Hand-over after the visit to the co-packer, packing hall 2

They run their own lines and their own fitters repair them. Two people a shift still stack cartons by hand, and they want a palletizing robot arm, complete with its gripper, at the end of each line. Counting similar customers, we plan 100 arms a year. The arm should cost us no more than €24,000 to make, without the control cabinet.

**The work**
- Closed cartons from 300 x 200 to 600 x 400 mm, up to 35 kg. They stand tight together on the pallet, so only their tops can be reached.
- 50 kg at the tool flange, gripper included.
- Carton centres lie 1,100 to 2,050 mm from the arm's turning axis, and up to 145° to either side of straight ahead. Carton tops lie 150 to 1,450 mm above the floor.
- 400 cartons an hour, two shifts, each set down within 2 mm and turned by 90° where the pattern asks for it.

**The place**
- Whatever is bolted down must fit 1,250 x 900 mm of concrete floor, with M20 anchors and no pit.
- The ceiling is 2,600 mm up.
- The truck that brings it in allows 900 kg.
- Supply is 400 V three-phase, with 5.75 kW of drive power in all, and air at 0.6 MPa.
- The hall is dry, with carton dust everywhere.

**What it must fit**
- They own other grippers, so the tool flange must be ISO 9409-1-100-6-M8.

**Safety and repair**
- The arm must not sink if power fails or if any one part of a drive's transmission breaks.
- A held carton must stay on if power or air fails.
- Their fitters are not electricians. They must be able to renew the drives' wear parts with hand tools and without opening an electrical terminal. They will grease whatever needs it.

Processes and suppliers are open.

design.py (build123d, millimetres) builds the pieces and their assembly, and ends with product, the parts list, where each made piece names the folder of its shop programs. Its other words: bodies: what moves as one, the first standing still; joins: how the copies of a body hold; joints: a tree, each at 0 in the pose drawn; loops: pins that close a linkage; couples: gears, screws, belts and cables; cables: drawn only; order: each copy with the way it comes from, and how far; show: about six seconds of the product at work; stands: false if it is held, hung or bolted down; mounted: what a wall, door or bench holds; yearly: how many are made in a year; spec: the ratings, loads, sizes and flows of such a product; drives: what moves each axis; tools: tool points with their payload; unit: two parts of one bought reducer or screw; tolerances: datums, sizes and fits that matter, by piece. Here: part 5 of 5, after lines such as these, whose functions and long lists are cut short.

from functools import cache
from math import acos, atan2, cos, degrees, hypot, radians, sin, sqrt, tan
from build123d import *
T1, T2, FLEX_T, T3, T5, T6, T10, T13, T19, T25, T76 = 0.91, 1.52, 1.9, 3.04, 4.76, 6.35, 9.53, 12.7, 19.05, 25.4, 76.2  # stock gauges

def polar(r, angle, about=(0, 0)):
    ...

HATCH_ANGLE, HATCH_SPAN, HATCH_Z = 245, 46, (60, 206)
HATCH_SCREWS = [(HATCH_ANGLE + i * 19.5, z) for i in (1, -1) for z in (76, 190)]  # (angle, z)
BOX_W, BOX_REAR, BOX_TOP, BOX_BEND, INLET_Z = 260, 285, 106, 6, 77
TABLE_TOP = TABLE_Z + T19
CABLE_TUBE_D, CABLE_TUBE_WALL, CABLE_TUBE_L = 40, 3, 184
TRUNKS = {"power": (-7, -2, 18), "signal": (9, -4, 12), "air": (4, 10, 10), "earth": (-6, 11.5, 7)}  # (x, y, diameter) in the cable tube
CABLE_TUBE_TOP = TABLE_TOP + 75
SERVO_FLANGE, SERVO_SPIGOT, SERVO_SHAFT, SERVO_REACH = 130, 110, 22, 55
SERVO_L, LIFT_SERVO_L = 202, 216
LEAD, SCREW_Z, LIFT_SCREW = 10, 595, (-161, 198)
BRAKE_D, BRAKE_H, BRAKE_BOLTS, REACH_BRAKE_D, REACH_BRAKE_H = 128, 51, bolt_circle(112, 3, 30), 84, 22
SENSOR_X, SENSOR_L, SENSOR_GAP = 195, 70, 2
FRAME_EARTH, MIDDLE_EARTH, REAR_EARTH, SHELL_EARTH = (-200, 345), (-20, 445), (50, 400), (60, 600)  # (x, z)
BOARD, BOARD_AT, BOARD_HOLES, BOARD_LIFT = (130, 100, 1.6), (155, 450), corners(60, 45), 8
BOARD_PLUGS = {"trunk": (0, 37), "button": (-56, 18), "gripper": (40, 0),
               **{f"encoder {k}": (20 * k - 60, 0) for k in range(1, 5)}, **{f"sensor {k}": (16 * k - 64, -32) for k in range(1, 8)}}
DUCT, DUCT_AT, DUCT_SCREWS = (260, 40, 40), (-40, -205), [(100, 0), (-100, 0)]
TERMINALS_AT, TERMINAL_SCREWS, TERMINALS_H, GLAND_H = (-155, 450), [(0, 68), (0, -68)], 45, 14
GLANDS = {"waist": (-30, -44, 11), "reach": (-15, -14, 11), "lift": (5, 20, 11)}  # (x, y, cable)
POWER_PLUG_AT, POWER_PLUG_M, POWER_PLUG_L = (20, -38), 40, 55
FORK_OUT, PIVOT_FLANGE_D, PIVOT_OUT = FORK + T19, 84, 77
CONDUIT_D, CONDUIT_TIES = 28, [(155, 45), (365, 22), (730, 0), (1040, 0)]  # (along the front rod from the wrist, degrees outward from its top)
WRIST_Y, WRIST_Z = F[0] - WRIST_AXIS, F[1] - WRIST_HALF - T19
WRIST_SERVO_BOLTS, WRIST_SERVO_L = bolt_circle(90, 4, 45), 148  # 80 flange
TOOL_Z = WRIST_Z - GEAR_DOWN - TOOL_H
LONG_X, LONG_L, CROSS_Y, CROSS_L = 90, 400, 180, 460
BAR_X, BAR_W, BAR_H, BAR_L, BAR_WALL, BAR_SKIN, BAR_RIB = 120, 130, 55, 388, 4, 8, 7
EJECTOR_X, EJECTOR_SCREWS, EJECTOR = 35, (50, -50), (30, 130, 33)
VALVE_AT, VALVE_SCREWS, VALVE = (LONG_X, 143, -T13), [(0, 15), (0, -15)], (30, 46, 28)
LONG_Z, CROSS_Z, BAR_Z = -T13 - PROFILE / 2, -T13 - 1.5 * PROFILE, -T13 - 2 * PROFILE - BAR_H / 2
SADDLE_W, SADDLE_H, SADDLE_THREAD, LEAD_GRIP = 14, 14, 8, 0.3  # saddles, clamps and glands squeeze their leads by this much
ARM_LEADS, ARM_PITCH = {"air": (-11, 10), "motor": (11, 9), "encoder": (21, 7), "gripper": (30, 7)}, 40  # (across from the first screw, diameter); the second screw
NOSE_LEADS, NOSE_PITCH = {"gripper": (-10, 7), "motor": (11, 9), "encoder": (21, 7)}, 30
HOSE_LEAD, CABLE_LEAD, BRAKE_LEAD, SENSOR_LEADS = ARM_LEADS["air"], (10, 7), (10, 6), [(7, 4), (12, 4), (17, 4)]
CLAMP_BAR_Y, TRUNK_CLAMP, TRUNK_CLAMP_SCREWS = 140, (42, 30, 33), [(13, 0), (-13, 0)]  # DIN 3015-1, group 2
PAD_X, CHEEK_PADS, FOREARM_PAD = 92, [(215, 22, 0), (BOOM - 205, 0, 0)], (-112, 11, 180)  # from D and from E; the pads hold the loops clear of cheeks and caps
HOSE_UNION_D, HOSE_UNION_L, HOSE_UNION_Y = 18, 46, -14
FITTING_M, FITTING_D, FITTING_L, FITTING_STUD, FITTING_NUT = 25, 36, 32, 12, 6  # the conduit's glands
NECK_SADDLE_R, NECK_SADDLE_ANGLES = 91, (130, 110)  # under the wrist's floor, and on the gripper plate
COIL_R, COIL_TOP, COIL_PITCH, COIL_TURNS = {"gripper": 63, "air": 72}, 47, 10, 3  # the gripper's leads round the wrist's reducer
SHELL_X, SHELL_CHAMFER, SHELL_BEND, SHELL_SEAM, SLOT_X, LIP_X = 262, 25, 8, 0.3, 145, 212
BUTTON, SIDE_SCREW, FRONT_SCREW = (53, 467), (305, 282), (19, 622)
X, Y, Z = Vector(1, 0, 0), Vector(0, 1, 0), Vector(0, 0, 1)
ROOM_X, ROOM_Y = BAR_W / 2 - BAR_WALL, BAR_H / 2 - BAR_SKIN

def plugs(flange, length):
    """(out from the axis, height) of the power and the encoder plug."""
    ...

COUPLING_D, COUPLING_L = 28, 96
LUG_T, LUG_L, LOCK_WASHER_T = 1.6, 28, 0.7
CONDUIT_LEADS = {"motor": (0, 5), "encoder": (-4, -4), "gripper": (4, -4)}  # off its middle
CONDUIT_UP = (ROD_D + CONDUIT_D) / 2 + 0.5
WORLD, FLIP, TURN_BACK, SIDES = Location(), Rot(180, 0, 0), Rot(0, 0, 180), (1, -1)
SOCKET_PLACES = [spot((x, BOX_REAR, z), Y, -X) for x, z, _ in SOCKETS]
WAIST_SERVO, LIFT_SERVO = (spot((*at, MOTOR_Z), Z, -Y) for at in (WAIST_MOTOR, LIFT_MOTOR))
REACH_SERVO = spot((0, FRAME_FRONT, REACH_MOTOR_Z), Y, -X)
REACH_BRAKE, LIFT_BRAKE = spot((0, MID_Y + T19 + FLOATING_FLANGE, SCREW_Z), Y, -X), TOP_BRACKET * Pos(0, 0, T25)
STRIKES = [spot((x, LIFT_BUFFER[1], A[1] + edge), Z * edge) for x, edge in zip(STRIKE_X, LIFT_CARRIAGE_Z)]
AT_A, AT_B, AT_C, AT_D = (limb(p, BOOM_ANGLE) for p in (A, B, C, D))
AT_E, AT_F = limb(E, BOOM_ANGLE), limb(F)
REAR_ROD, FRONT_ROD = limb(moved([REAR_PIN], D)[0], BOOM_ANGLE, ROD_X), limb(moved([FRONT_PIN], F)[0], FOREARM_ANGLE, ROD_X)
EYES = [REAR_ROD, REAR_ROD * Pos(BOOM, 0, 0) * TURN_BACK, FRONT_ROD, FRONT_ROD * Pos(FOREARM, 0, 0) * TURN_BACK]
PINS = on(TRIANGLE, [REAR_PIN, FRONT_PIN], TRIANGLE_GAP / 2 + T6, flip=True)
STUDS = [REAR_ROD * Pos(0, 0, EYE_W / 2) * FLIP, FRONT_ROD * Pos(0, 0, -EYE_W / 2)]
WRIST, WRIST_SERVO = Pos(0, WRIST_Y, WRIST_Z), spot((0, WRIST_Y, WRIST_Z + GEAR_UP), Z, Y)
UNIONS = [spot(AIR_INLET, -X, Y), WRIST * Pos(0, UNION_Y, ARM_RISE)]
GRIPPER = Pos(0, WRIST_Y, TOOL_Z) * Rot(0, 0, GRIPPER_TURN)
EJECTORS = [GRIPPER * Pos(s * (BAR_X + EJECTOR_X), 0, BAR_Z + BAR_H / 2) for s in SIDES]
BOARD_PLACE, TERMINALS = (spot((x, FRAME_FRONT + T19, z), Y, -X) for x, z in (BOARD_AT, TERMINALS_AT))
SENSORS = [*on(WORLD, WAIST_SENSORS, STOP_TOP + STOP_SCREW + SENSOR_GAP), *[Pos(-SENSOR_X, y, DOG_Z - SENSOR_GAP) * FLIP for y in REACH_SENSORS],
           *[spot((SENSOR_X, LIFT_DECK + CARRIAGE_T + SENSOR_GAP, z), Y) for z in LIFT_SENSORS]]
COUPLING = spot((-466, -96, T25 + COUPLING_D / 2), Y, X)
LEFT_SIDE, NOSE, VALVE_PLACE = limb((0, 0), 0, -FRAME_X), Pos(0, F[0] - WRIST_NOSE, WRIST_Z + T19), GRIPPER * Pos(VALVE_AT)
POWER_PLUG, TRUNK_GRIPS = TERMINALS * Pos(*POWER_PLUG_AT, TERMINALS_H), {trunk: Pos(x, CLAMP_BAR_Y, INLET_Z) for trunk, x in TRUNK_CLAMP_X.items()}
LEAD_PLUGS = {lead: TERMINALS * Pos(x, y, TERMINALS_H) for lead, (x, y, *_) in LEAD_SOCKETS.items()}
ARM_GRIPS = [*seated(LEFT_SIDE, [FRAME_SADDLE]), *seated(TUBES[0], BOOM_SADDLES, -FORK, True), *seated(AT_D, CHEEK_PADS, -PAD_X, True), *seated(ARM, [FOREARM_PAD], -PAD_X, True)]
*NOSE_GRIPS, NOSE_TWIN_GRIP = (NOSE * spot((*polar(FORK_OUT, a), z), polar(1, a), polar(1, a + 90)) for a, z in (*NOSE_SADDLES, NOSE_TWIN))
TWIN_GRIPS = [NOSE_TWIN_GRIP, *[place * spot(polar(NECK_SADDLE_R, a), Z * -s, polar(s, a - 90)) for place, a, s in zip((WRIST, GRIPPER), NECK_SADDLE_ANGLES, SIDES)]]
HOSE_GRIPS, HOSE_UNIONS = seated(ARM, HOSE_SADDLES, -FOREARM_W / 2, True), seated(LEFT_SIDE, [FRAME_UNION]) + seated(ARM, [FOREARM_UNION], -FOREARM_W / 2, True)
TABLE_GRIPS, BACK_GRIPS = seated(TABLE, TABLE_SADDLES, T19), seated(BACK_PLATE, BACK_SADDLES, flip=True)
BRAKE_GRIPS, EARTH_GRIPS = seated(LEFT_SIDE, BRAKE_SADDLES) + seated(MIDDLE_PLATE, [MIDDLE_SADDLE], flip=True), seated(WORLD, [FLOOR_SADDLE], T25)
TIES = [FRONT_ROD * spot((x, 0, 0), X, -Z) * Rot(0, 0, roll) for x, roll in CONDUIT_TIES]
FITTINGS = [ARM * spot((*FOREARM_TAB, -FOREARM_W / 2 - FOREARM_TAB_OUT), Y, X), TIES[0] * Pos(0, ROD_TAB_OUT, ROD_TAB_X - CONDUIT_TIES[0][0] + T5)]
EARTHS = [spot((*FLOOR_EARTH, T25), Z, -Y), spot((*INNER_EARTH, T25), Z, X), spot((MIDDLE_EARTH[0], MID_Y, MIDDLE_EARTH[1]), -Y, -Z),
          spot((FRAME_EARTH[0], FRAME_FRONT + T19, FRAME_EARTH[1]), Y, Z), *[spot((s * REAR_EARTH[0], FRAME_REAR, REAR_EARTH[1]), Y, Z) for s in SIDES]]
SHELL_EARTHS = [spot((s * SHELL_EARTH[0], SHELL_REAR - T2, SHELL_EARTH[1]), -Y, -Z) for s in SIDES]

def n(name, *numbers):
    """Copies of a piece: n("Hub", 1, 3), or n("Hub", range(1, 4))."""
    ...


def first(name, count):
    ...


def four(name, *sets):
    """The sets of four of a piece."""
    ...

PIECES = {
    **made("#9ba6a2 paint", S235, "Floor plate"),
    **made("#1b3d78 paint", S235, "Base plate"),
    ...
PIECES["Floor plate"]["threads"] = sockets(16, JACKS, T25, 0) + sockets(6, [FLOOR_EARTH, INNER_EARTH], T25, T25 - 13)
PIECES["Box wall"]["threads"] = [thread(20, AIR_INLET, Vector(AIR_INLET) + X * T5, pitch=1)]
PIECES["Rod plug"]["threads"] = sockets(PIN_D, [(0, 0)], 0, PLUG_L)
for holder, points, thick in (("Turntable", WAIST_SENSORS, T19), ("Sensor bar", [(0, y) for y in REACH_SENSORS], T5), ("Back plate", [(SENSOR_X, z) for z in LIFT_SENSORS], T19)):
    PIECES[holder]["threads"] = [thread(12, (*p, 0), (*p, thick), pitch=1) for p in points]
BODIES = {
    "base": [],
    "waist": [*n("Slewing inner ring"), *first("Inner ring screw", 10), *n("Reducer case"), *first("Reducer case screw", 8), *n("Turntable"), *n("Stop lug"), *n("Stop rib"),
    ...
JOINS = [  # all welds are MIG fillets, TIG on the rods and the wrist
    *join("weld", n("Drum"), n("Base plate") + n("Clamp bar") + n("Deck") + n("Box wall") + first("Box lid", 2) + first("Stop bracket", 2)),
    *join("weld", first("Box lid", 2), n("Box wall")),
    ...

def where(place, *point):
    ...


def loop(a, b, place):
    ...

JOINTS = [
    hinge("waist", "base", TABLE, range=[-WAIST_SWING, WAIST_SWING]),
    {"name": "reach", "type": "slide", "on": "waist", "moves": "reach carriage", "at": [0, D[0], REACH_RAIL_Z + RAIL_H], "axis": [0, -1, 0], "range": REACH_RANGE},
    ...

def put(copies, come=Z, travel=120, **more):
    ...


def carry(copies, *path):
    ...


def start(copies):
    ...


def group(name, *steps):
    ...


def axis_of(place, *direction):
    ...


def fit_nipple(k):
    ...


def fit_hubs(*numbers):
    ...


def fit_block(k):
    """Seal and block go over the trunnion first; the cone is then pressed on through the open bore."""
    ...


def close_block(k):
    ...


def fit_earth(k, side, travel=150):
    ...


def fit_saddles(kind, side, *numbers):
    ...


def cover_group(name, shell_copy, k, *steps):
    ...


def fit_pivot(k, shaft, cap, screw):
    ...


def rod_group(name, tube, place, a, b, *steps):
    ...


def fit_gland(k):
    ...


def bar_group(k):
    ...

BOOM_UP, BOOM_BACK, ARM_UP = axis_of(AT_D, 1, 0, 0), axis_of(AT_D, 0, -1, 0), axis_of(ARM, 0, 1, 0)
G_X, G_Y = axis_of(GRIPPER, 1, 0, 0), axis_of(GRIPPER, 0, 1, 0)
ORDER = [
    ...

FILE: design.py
    group("lift slide", start(n("Back plate")), put(first("Lift rail", 2), -Y, 40), put(first("Lift rail screw", 16), -Y, 60),
          put(n("Lift runner", 2, 4), -Z, 200), put(n("Lift runner", 1, 3), Z, 450), *[fit_nipple(k) for k in range(14, 18)],
          put(n("Lift carriage"), -Y, 40), put(first("Lift runner screw", 16), -Y, 50), put(four("Block dowel", 2), -Y, 30),
          *[put(n(piece, k), axis_of(place), 30) for k, place in enumerate(STRIKES, 1) for piece in ("Strike pad", "Strike pad screw")]),
    group("booms", start(n("Boom tube", 1)), put(n("Boom end", 1), -BOOM_UP, 20), put(n("Boom end", 2), BOOM_UP, 20), put(n("Cheek", 1, 3), X, 30), put(n("Cheek", 2, 4), -X, 30),
          put(first("Cheek pad", 2), -X, 20), *fit_saddles("Cable saddle", -X, 2, 3, 4, 6),
          put(["@link"], BOOM_BACK, 120), *fit_pivot(4, "Trunnion shaft-1", "Trunnion cap-1", "Trunnion screw-1"),
          put(["@rear boom"], BOOM_BACK, 120), *fit_pivot(1, "Pivot shaft-1", "Pivot cap-1", "Cap screw-1"),
          put(n("Spacer tube"), -BOOM_UP, 100), *fit_pivot(5, "Trunnion shaft-2", "Trunnion cap-2", "Trunnion screw-2"),
          *[step for k in (1, 2, 3, 4) for step in fit_block(k)], put(["@lift slide"], Y, 60), put(four("Block screw", 2), -Y, 60), *close_block(3), *close_block(4)),
    carry(["@booms"], Z * 12, Y * 600), put(first("Back plate dowel", 4), Y, 50), put(first("Back plate screw", 12), Y, 50), put(first("Bracket screw", 3), Y, 50),
    put(first("Lift housing dowel", 2), Y, 120), put(first("Lift housing screw", 3), Y, 120), put(first("Side dowel", 2), -X, 40),
    put(n("Block screw", 1, 2), Z, 60), carry(n("Block screw", 3, 4), Z * 60, X * -200), *close_block(1), *close_block(2), *fit_saddles("Cable saddle", -X, 5),
    carry(n("Screw brake") + n("Brake disc"), Z * 23, Y * -90, Z * 120), put(first("Brake screw", 3), Z, 60),
    put(n("Sensor", 6, 7), Y, 80), put(n("Sensor nut", 6, 7), Y, 30), *fit_earth(5, Y), *fit_earth(6, Y), *fit_saddles("Triple saddle", Y, 4, 5, 6, 7),
    group("forearm", start(n("Left forearm side")), put(n("Hub", 3, 4, 5), X, 30), put(n("Forearm top"), ARM_UP, 30), put(n("Forearm bottom"), -ARM_UP, 30), put(n("Forearm side"), X, 30),
          put(n("Forearm pad") + n("Forearm tab"), -X, 20), *fit_hubs(3, 4, 5), put(n("Vent cap"), X, 20), *fit_gland(1),
          *fit_saddles("Cable saddle", -X, 7), *fit_saddles("Hose saddle", -X, 1, 2, 3, 4), *fit_saddles("Hose union", -X, 2)),
    put(["@forearm"], Z, 150), *fit_pivot(6, "Elbow shaft-1", "Pivot cap-3", "Cap screw-4"), *fit_pivot(2, "Pivot shaft-2", "Tail cap-1", "Cap screw-2"),
    group("triangle", start(n("Triangle plate", 2)), put(n("Triangle hub"), X, 30), put(n("Triangle plate", 1), X, 30), put(n("Rod ring", 1, 3), X, 30), put(n("Rod ring", 2, 4), -X, 30),
          put(n("Triangle bearing", 2) + n("Triangle bearing ring", 2), -X, 30), put(n("Bearing spacer"), X, 50), put(n("Triangle bearing", 1) + n("Triangle bearing ring", 1), X, 30)),
    put(["@triangle"], X, 70), put(n("End washer"), X, 20), put(n("Triangle screw"), X, 40),
    group("wrist", start(n("Wrist floor")), put(first("Wrist side", 2), Z, 30), put(n("Wrist nose"), -Y, 90),
          put(n("Wrist gear case") + n("Wrist gear output") + n("Wrist gear input"), -Z, 100), put(first("Wrist gear screw", 6), -Z, 60),
          put(n("Wrist servo") + n("Wrist servo rotor"), Z, 230), put(first("Wrist servo screw", 4), Z, 200), put(n("Stud nut", 2), Z, 60), put(n("Rod stud", 2), X, 40),
          put(n("Hose arm"), (0, -1, -1), 40), put(first("Hose arm screw", 2), -Z, 30), put(n("Air union", 2), Z, 40), put(n("Union nut"), -Z, 25),
          *[step for k in (1, 2) for step in (*fit_saddles("Nose saddle", axis_of(NOSE_GRIPS[k - 1]), k), *fit_saddles("Twin saddle", axis_of(TWIN_GRIPS[k - 1]), k))],
          put(n("Tool flange"), -Z, 30), put(first("Tool flange screw", 6), -Z, 50)),
    put(["@wrist"], -Y, 150), *fit_pivot(3, "Pivot shaft-3", "Pivot cap-2", "Cap screw-3"),
    rod_group("rear rod", "Rear rod", REAR_ROD, 1, 2), rod_group("front rod", "Front rod", FRONT_ROD, 3, 4, put(n("Rod tab"), axis_of(FITTINGS[1], 0, 1, 0), 20), *fit_gland(2)),
    {**carry(["@rear rod"], X * -27, BOOM_UP * 400), "turn": {"at": where(REAR_ROD, 0, 0, 0), "axis": [1, 0, 0], "angle": -10}},
    put(["@front rod"], X, 60, turn={"at": where(FRONT_ROD, 0, 0, 0), "axis": [1, 0, 0], "angle": 4}),
    put(first("Rod pin", 2), X, 60),
    *[put(n("Pin clip", k), axis_of(place, -1, 0, 0), 30) for k, place in enumerate(STUDS + PINS, 1)],
    {"put": first("Conduit tie", 4), "in_place": "tied"},
    bar_group(1), bar_group(2),
    *[group(f"cross {k}", start(n("Cross profile", k)), put(n("Slot nut", 4 + k), G_X, 170), put(n("Slot nut", 6 + k), -G_X, 170),
            put(n("Profile cap", 3 + 2 * k), G_X, 30), put(n("Profile cap", 4 + 2 * k), -G_X, 30)) for k in (1, 2)],
    *[group(f"long {k}", start(n("Long profile", k)), put(n("Slot nut", 2 * k - 1), G_Y, 140), put(n("Slot nut", 2 * k), -G_Y, 140), *more,
            put(n("Profile cap", 2 * k - 1), -G_Y, 30), put(n("Profile cap", 2 * k), G_Y, 30)) for k, more in ((1, [put(first("Small slot nut", 2), G_Y, 100)]), (2, []))],
    group("gripper", start(["@bar 1"]), put(["@cross 1"], Z, 50), put(["@cross 2"], Z, 50), put(["@bar 2"], -Z, 60), put(four("Profile screw", 2), Z, 60),
          put(["@long 1"], Z, 30), put(["@long 2"], Z, 30), put(four("Profile screw", 1), Z, 60), put(n("Gripper plate"), Z, 30), put(first("Gripper plate screw", 4), Z, 40),
          put(n("Centring ring"), Z, 30), put(n("Tool dowel"), Z, 30), put(n("Valve"), Z, 20), put(first("Valve screw", 2), Z, 50), *fit_saddles("Twin saddle", Z, 3)),
    put(["@gripper"], -Z, 80), put(first("Tool screw", 6), -Z, 200),
    carry(n("Hatch"), Y * -4, Z * 14, X * -30, polar(110, HATCH_ANGLE)), *[put(n("Hatch screw", k), (*polar(1, a), 0), 30) for k, (a, _) in enumerate(HATCH_SCREWS, 1)],
    put(n("Cover bracket"), -Y, 80), put(first("Cover bracket screw", 2), -Y, 80), put(n("Side standoff", 1), X, 30), put(n("Side standoff", 2), -X, 30), put(first("Rear standoff", 4), Y, 30),
    cover_group("right cover", "Right shell-1", 1, put(n("Release button"), X, 40), put(n("Button nut"), -X, 40)), cover_group("left cover", "Left shell-1", 2),
    put(["@right cover"], X, 300), put(["@left cover"], -X, 300),
    put(n("Shell screw", 1, 2), -Y, 30), put(n("Shell screw", 3), X, 30), put(n("Shell screw", 4), -X, 30), put(four("Shell screw", 2), Y, 30), put(first("Eyebolt", 2), Z, 40),
]


def cable(d, finish, *course):
    """A cable round the corners of its course, each as wide as the legs allow. A name among the corners is the body that carries the next ones."""
    body, rows = None, []
    for item in course:
        if isinstance(item, str):
            body = item
        else:
            rows.append((body, Vector(item)))
    legs = [b - a for (_, a), (_, b) in zip(rows, rows[1:])]
    turns = [0, *[tan(radians(a.get_angle(b)) / 2) for a, b in zip(legs, legs[1:])], 0]
    widest = [leg.length / max(a + b, 0.001) for leg, a, b in zip(legs, turns, turns[1:])]
    through = [(*rows[0], legs[0])]
    for k, (body, corner) in enumerate(rows[1:-1], 1):
        back = turns[k] * min(widest[k - 1], widest[k])
        through += [(body, corner - legs[k - 1].normalized() * back, legs[k - 1]), (rows[k + 1][0] if back > 1 else body, corner + legs[k].normalized() * back, legs[k])]
    through.append((*rows[-1], legs[-1]))
    through = [row for before, row in zip([None, *through], through) if not before or (row[1] - before[1]).length > 1]
    return {"d": d, "finish": finish, "through": [[body, [round(v, 1) for v in at], [round(v, 3) for v in heading.normalized()]] for body, at, heading in through]}


def points(place, *local):
    return [where(place, *p) for p in local]


def lead_out(place, flange, length, k, straight):
    """Straight out of a servo's power plug (0) or encoder plug (1)."""
    out, z = plugs(flange, length)[k]
    return points(place, (out, 0, z), (out + straight, 0, z))


def to_board(plug, straight=50):
    return points(BOARD_PLACE, *[(*BOARD_PLUGS[plug], BOARD_LIFT + BOARD[2] + z) for z in (straight, 0)])


def to_terminals(gland, straight=45):
    x, y, _ = GLANDS[gland]
    return points(TERMINALS, (x, y, TERMINALS_H + GLAND_H + straight), (x, y, TERMINALS_H))


def to_plug(lead, straight=32):
    """Into a lead's own plug on the terminal box."""
    return points(LEAD_PLUGS[lead], *[(0, 0, POWER_PLUG_L + z) for z in (straight, 0, -20)])


def from_lug(place, straight):
    return points(place, *[(LUG_L + out, 0, LOCK_WASHER_T + 4.5) for out in (0, straight)])


def from_sensor(k, straight=18):
    return points(SENSORS[k - 1], (0, 0, SENSOR_L), (0, 0, SENSOR_L + straight))


def through_the_duct(plug, x, lane, tier=10):
    """Down the left side at x, along the duct under the reach motor, and up to a plug of the board; lane and tier: its place in the duct."""
    end, y, z = to_board(plug)[1], DUCT_AT[1] + lane, TABLE_TOP + tier
    return [(x, y, z + 70), (x, y, z), (end[0], y, z), (end[0], y, end[2]), end]


def past(grip, lead, before, after):
    """Straight through a saddle; before and after: the corners on each side of it, along its x."""
    edge = SADDLE_W / 2 if after > 0 else -SADDLE_W / 2
    return points(grip, *[(x, lead[0], SADDLE_H / 2) for x in (before, -edge, edge, after)])


def out_of(union, straight):
    """From the end of a hose union, along its x."""
    return points(union, *[(x, HOSE_UNION_Y, HOSE_UNION_D / 2) for x in (HOSE_UNION_L / 2 if straight > 0 else -HOSE_UNION_L / 2, straight)])


def clamped(trunk, before, after):
    return points(TRUNK_GRIPS[trunk], *[(0, y, 0) for y in (before, TRUNK_CLAMP[1] / 2, -TRUNK_CLAMP[1] / 2, -after)])


def up_the_waist(trunk, loop, high):
    """A loose turn in the pedestal, then up the cable tube to its grommet: over a metre, which shares the twist of the waist."""
    x, y, _ = TRUNKS[trunk]
    return [*loop, (x, y, loop[-1][2]), (x, y, CABLE_TUBE_TOP - CABLE_TUBE_L - 3), "waist", (x, y, CABLE_TUBE_TOP + 2), (x, y, high)]


def round_the_belt(k):
    """A sensor's lead along the turntable."""
    return [p for grip in TABLE_GRIPS for p in past(grip, SENSOR_LEADS[k], -30 - 3 * k, 42 - 9 * k)]


def up_the_boom(lead, before):
    """From the frame's saddle in a loop to the boom, up its left face, and in a loop round the elbow's axis to the forearm's saddle."""
    place, k = ARM_LEADS[lead], list(ARM_LEADS).index(lead)
    frame, *on_tube, low, high, on_forearm = ARM_GRIPS
    return [*past(frame, place, before, -55), (-185 + 6 * k, -258 + 16 * k, 820 - 4 * k), "front boom", *past(low, place, -62, 38),
            *[p for grip in on_tube for p in past(grip, place, -28, 28)], *past(high, place, -45, 35), where(AT_E, 38 + 8 * k, -77 - 8 * k, -PAD_X - SADDLE_H / 2),
            "forearm", *past(on_forearm, place, -20, 32)]


def conduit(u=0, v=0):
    """From the forearm's gland over the forearm, and along the front rod to the other gland; u and v are off the conduit's middle."""
    on_rod = [(TIES[3], 215 + u), (TIES[3], 5), (TIES[2], 0), (TIES[2], -30), (TIES[1], 30), (TIES[1], 0), (TIES[0], 0), (TIES[0], -14)]
    return ["forearm", *points(FITTINGS[0], (u, v, 12), (u, v, FITTING_L), (u, v, 140 + v)), "front rod", *[where(tie, -u, CONDUIT_UP + v, z) for tie, z in on_rod],
            *points(FITTINGS[1], *[(-u, v, z) for z in (FITTING_L + 12, FITTING_L, 12)])]


def up_the_arm(lead, dip, bight):
    """One of the wrist's cables, from the frame's saddle to the first one on the nose; the loop before this takes the wrist's pitch."""
    u, v = CONDUIT_LEADS[lead]
    return [*up_the_boom(lead, 150), *points(FITTINGS[0], (u, v, -dip), (u, v, -FITTING_STUD)), *conduit(u, v), *points(FITTINGS[1], (-u, v, -FITTING_STUD), (-u, v, -60)),
            "wrist", where(WRIST, *bight), *past(NOSE_GRIPS[0], NOSE_LEADS[lead], 55, -24)]


def round_the_nose(*places):
    return points(NOSE, *[(*polar(FORK_OUT + 14, angle), z) for angle, z in places])


def round_the_neck(lead, place):
    """A preformed coil on the tool flange, clamped at both ends: it closes on the reducer's case or opens by a quarter as the wrist turns."""
    (upper, lower), r = NECK_SADDLE_ANGLES, COIL_R[lead]
    wrap, flare = 360 * COIL_TURNS + upper - lower, NECK_SADDLE_R - place[0] - r
    turn = [(*polar((r + flare * max(0, 1 - min(a, wrap - a) / 160)) / cos(radians(22.5)), upper - a), COIL_TOP - COIL_PITCH * a / 360) for a in range(55, wrap - 45, 45)]
    return [*past(TWIN_GRIPS[1], place, -30, 40), "gripper", *points(GRIPPER, *turn), *past(TWIN_GRIPS[2], place, 45, -40)]


# Supply, from the controller's cabinet, which is left out:
#   400 V three-phase behind an isolator and a 16 A breaker: four drives, each with safe torque off. The power trunk (13 x 1.5 + 12 x 0.5 mm2) runs from
#     Connector-1 to its plug on the terminal box, and motor cables with a brake pair from there to the waist, reach, lift and wrist servo (peak 11, 11, 14 and 5 A).
#   Earth: a core in each of these cables, and 10 mm2 to the floor plate and on through the waist to the frame; leads from the frame to the terminal box and both shells.
#   24 V 6 A, brakes: one relay output for each motor's brake, in its motor cable, and one for each screw's brake, all through the terminal box.
#     The controller watches the torque of the reach and the lift drive: if a belt parts, the load is gone at once, and it drops the screws' brakes.
#   24 V 1 A, signals: the screened signal trunk runs from Signal connector-1 to the junction board, which fuses it for seven sensors, the release
#     button (a controller input), the valve unit (three outputs) and the ejectors' vacuum switches (one input).
#   5 V 0.15 A from each drive to its own encoder, which counts turns without a battery: supply, return, RS-485 pair and screen stay apart from all others.
#   Air, 0.6 MPa, from the filter, regulator and pressure switch at the cabinet: coupling, union in the base, hose through the waist, unions on frame, forearm and
#     wrist, valve unit, and a drive and a blow-off hose to each ejector. Non-return valves in the ejectors keep the vacuum if the air fails.
# Every lead that crosses a joint is of robot grade (the trunks for 180 degrees of twist a metre), and is clamped on both sides of it.
# The stop buttons are on the cabinet and the pendant: two channels cut the drives' torque and drop all six brakes; the valve latches, so the carton stays on.
# The linkage and the slot in the housing are open, so the robot works inside a fence whose gate switch is in the same two channels.
POWER, EARTH, SIGNAL, HOSE, AIR, RED = "black rubber", "#8fae2a plastic", "#3b3e41 rubber", "black plastic", "#c9ccd0 plastic", "#d8452f plastic"
FLOOR_LEVEL = T25 + 5.2
BUTTON_LOOP = [(SHELL_X - 12, y, z) for y, z in ((-70, BUTTON[1]), (-70, 315), (-170, 315))]  # the right shell is drawn off with its lead plugged in
COIL = [(-442 - 38 * sin(radians(a)), -235 - a / 16, FLOOR_LEVEL + 38 - 38 * cos(radians(a))) for a in range(0, 1441, 45)]
CABLES = [
    cable(18, POWER, "base", *points(SOCKET_PLACES[0], (0, 0, -20)), *clamped("power", 30, 55),
          *up_the_waist("power", [(-165, -20, 75), (-75, -185, 75), (95, -180, 80), (215, 25, 110), (110, 175, 40)], 395),
          (-85, -90, 402), *points(POWER_PLUG, (0, 0, 105), (0, 0, POWER_PLUG_L), (0, 0, POWER_PLUG_L - 20))),
    cable(12, SIGNAL, "base", *points(SOCKET_PLACES[1], (0, 0, -20)), *clamped("signal", 30, 60),
          *up_the_waist("signal", [(150, 40, 115), (100, -170, 110), (-100, -175, 110), (-140, 95, 135), (-15, 135, 80)], 410), (85, -85, 487), *to_board("trunk", 110)),
    cable(11, POWER, "waist", *lead_out(WAIST_SERVO, SERVO_FLANGE, SERVO_L, 0, 45), (115, -140, 352), (-75, -130, 352), *to_terminals("waist")),
    cable(11, POWER, "waist", *lead_out(REACH_SERVO, SERVO_FLANGE, SERVO_L, 0, 40), to_terminals("reach")[1]),
    cable(11, POWER, "waist", *lead_out(LIFT_SERVO, SERVO_FLANGE, LIFT_SERVO_L, 0, 50), *to_terminals("lift")),
    cable(6, POWER, "waist", *points(LIFT_BRAKE, (0, -BRAKE_D / 2, 20), (0, -BRAKE_D / 2 - 30, 20)), *past(BRAKE_GRIPS[0], BRAKE_LEAD, -45, 20), *past(BRAKE_GRIPS[1], BRAKE_LEAD, -20, 50),
          *past(BRAKE_GRIPS[2], BRAKE_LEAD, 20, -45), (-218, -85, 460), *to_plug("brake")),
    cable(6, POWER, "waist", *points(REACH_BRAKE, (0, -REACH_BRAKE_D / 2, 8), (0, -REACH_BRAKE_D / 2 - 60, 8)), *past(BRAKE_GRIPS[3], BRAKE_LEAD, -28, 60), (-76, 50, 372), (-80, -80, 472), *to_plug("reach brake")),
    cable(7, SIGNAL, "waist", *lead_out(WAIST_SERVO, SERVO_FLANGE, SERVO_L, 1, 30), (200, -160, 505), *to_board("encoder 1", 90)),
    cable(7, SIGNAL, "waist", *lead_out(REACH_SERVO, SERVO_FLANGE, SERVO_L, 1, 103), *through_the_duct("encoder 2", -203, 14.5)),
    cable(7, SIGNAL, "waist", *lead_out(LIFT_SERVO, SERVO_FLANGE, LIFT_SERVO_L, 1, 96), (-212, -198, 529), *through_the_duct("encoder 3", -212, 7)),
    cable(9, POWER, "waist", *to_plug("wrist")[::-1], *up_the_arm("motor", 60, (194, -88, 174)), *round_the_nose((255, 108), (230, 116)), *past(NOSE_GRIPS[1], NOSE_LEADS["motor"], 20, -20),
          *points(WRIST, (-80, 105, 148)), *lead_out(WRIST_SERVO, 80, WRIST_SERVO_L, 0, 43)[::-1]),
    cable(7, SIGNAL, "waist", *through_the_duct("encoder 4", -225, -8)[::-1], (-226, -114, 455), *up_the_arm("encoder", 52, (174, -96, 186)), *round_the_nose((255, 118), (230, 126)),
          *past(NOSE_GRIPS[1], NOSE_LEADS["encoder"], 20, -20), *points(WRIST, (-80, 106, 203)), *lead_out(WRIST_SERVO, 80, WRIST_SERVO_L, 1, 44)[::-1]),
    cable(7, SIGNAL, "waist", *through_the_duct("gripper", -225, -0.5)[::-1], (-226, -105, 440), *up_the_arm("gripper", 44, (180, -78, 156)), *round_the_nose((258, 62), (240, 46)),
          *past(TWIN_GRIPS[0], CABLE_LEAD, 22, -25), *points(WRIST, (-80, 12, 2)), *round_the_neck("gripper", CABLE_LEAD), *points(VALVE_PLACE, (-35, -17, 20), (-VALVE[0] / 2, -17, 20))),
    cable(CONDUIT_D, POWER, *conduit()),
    cable(4, SIGNAL, "waist", *from_sensor(1, 26), (45, 285, 322), *round_the_belt(0), *to_board("sensor 1", 110)),
    cable(4, SIGNAL, "waist", *from_sensor(2), (187, -245, 314), *to_board("sensor 2", 38)),
    cable(4, SIGNAL, "waist", *from_sensor(3, 30), (171, -245, 326), *to_board("sensor 3", 38)),
    cable(4, SIGNAL, "waist", *from_sensor(4, 14), (-218, -220, 545), *through_the_duct("sensor 4", -218, -15)),
    cable(4, SIGNAL, "waist", *from_sensor(5, 20), (-185, -100, 562), (-180, -220, 562), (-206, -220, 525), *through_the_duct("sensor 5", -206, -15, 18)),
    cable(4, SIGNAL, "waist", *from_sensor(6, 24), *past(BACK_GRIPS[3], SENSOR_LEADS[0], -22, 34), (86, 290, 300), *round_the_belt(2), (185, -145, 385), *to_board("sensor 6", 115)),
    cable(4, SIGNAL, "waist", *from_sensor(7, 24), *[p for grip in BACK_GRIPS for p in past(grip, SENSOR_LEADS[2], -25, 44)], (76, 288, 306), *round_the_belt(1), (205, -165, 330), (165, -150, 385), *to_board("sensor 7", 125)),
    cable(4, SIGNAL, "waist", (SHELL_X - 18, BUTTON[0] - 11, BUTTON[1]), *BUTTON_LOOP, *to_board("button", 110)),
    cable(10, HOSE, "base", *points(UNIONS[0], (0, 0, -26), (0, 0, -58)), (-72, 198, INLET_Z), *clamped("air", 28, 45),
          *up_the_waist("air", [(-220, 15, 75), (-110, -160, 45), (70, -185, 65), (190, -25, 50), (90, 65, 90)], 450), (-70, -80, 548), (-150, -140, 548), *out_of(HOSE_UNIONS[0], -88)[::-1]),
    cable(10, HOSE, "waist", *out_of(HOSE_UNIONS[0], 30), *up_the_boom("air", 14), *[p for grip in HOSE_GRIPS[:3] for p in past(grip, HOSE_LEAD, -60, 40)], *out_of(HOSE_UNIONS[1], -60)[::-1]),
    cable(10, AIR, "forearm", *out_of(HOSE_UNIONS[1], 35), *past(HOSE_GRIPS[3], HOSE_LEAD, -65, 265), "wrist", *points(UNIONS[1], (0, 0, 245), (0, 0, 26))),
    cable(10, AIR, "wrist", *points(UNIONS[1], (0, 0, -26), (0, 0, -81)), *past(TWIN_GRIPS[0], HOSE_LEAD, 60, -35), *points(WRIST, (-102, 20, 2)),
          *round_the_neck("air", HOSE_LEAD), *points(VALVE_PLACE, (-40, -5, 20), (-VALVE[0] / 2, -5, 20))),
    *[cable(d, finish, "gripper", *points(VALVE_PLACE, (s * VALVE[0] / 2, y, z), (s * (BAR_X + EJECTOR_X + x) - LONG_X, y, z)),
            *points(ejector, (s * x, VALVE_AT[1] + y, port), (s * x, EJECTOR[1] / 2, port)))
      for d, finish, x, y, z, port in ((8, AIR, -7, 6, 8, 14), (4, SIGNAL, 2, 12, 16, 24), (6, AIR, 9, 6, 22, 14))  # drive air, vacuum switch and blow-off
      for s, ejector in zip(SIDES, EJECTORS)],
    cable(10, RED, "base", *points(UNIONS[0], (0, 0, 26), (0, 0, 105)), (-340, 240, FLOOR_LEVEL), (-400, 70, 85), *points(COUPLING, (0, 0, 110), (0, 0, COUPLING_L / 2))),
    cable(10, RED, "base", *points(COUPLING, (0, 0, -COUPLING_L / 2), (0, 0, -85)), *COIL[2:]),
    cable(8, POWER, "base", (413, -371, 4), (416, -325, FLOOR_LEVEL + 2), (420, -250, FLOOR_LEVEL), (445, 100, FLOOR_LEVEL), *from_lug(EARTHS[0], 60)[::-1]),  # earth lead
    cable(7, EARTH, "base", *from_lug(EARTHS[1], 15), *past(EARTH_GRIPS[0], CABLE_LEAD, -22, 30),
          *up_the_waist("earth", [(205, -65, 80), (150, 125, 110), (-40, 175, 130), (-200, 40, 135), (-140, -25, 100)], 372), *from_lug(EARTHS[2], 45)[::-1]),
    cable(5, EARTH, "waist", *from_lug(EARTHS[3], 8)[:1], *points(TERMINALS, (TERMINALS_AT[0] - FRAME_EARTH[0], -60, LOCK_WASHER_T + 4.5))),
    *[cable(5, EARTH, "waist", *from_lug(frame, 40), (s * 55, 390, 468), (s * 185, 392, 440), (s * 185, 405, 525), *from_lug(cover, 45)[::-1]) for s, frame, cover in zip(SIDES, EARTHS[4:], SHELL_EARTHS)],
]

product = {
    "name": "Four-axis pantograph palletizing robot",
    "yearly": 100,
    "pieces": PIECES,
    "bodies": BODIES,
    "joins": JOINS,
    "joints": JOINTS,
    "loops": [loop("short link", "rear boom", AT_B), loop("forearm", "rear boom", AT_C), loop("rear rod", "triangle", EYES[1]), loop("front rod", "wrist", EYES[2])],
    "couples": [
        {"follows": "waist input", "drive": "waist", "ratio": 101, "between": ["Reducer input-1", "Reducer case-1"], "unit": True},
        {"follows": "waist rotor", "drive": "waist input", "between": ["Motor pulley-1", "Reducer pulley-1"], "belt": "Belt-1"},
        {"follows": "reach screw", "drive": "reach", "ratio": 360 / LEAD, "between": ["Reach ball screw-1", "Reach ball nut-1"], "unit": True},
        {"follows": "reach rotor", "drive": "reach screw", "between": ["Motor pulley-2", "Screw pulley-1"], "belt": "Belt-2"},
        {"follows": "lift screw", "drive": "lift", "ratio": -360 / LEAD, "between": ["Lift ball screw-1", "Lift ball nut-1"], "unit": True},
        {"follows": "lift rotor", "drive": "lift screw", "between": ["Motor pulley-3", "Screw pulley-2"], "belt": "Lift belt-1"},
        {"follows": "wrist rotor", "drive": "wrist", "ratio": 50, "between": ["Wrist gear input-1", "Wrist gear output-1"], "unit": True},
    ],
    "drives": [  # the controller limits each motor's current to these peaks
        {"joint": "waist", "by": ["Servo-1", "Servo rotor-1"], "rated": 780, "peak": 1500, "speed": 118, "brake": True},
        {"joint": "reach", "by": ["Servo-2", "Servo rotor-2"], "rated": 5900, "peak": 11800, "speed": 222, "brake": True},
        {"joint": "lift", "by": ["Lift servo-1", "Lift servo rotor-1"], "rated": 7900, "peak": 15800, "speed": 222, "brake": True},
        {"joint": "wrist", "by": ["Wrist servo-1", "Wrist servo rotor-1"], "rated": 100, "peak": 160, "speed": 300, "brake": True},
    ],
    "tools": [{"on": "Tool flange-1", "at": [0, WRIST_Y, TOOL_Z], "payload_kg": 35}],  # 50 kg with the gripper
    "cables": CABLES,
    "tolerances": {"together": [["Frame side", "Top bracket"]]},
    "order": ORDER,
    "show": [
        {"move": {"lift": 190, "reach": 30}, "seconds": 1.2},
        {"move": {"lift": 60, "reach": 0}, "seconds": 0.9},
        {"move": {"waist": 110, "wrist": -96, "reach": 110}, "seconds": 1.5},
        {"move": {"lift": 265}, "seconds": 1.1},
        {"move": {"lift": 80, "reach": -30}, "seconds": 0.9},
        {"move": {"waist": 0, "wrist": 0, "lift": 0, "reach": 0}, "seconds": 1.4},
    ],
    "stands": False,
    "mounted": ["Floor plate-1"],
    "spec": {
        "grams": 760000,
        "volts": 400,
        "watts": 5750,
        "mates": [["Tool flange-1", "PCD 100"]],
        "flows": [  # from a cup's hole through its bar to the ejector's port; the 0.6 bar are a vacuum
            {"of": "air", "bar": 0.6, "in": where(GRIPPER, s * BAR_X, 0, BAR_Z - ROOM_Y - 1), "out": where(ejector, 0, 0, -BAR_SKIN), "bore": 4} for s, ejector in zip(SIDES, EJECTORS)],
    },
}
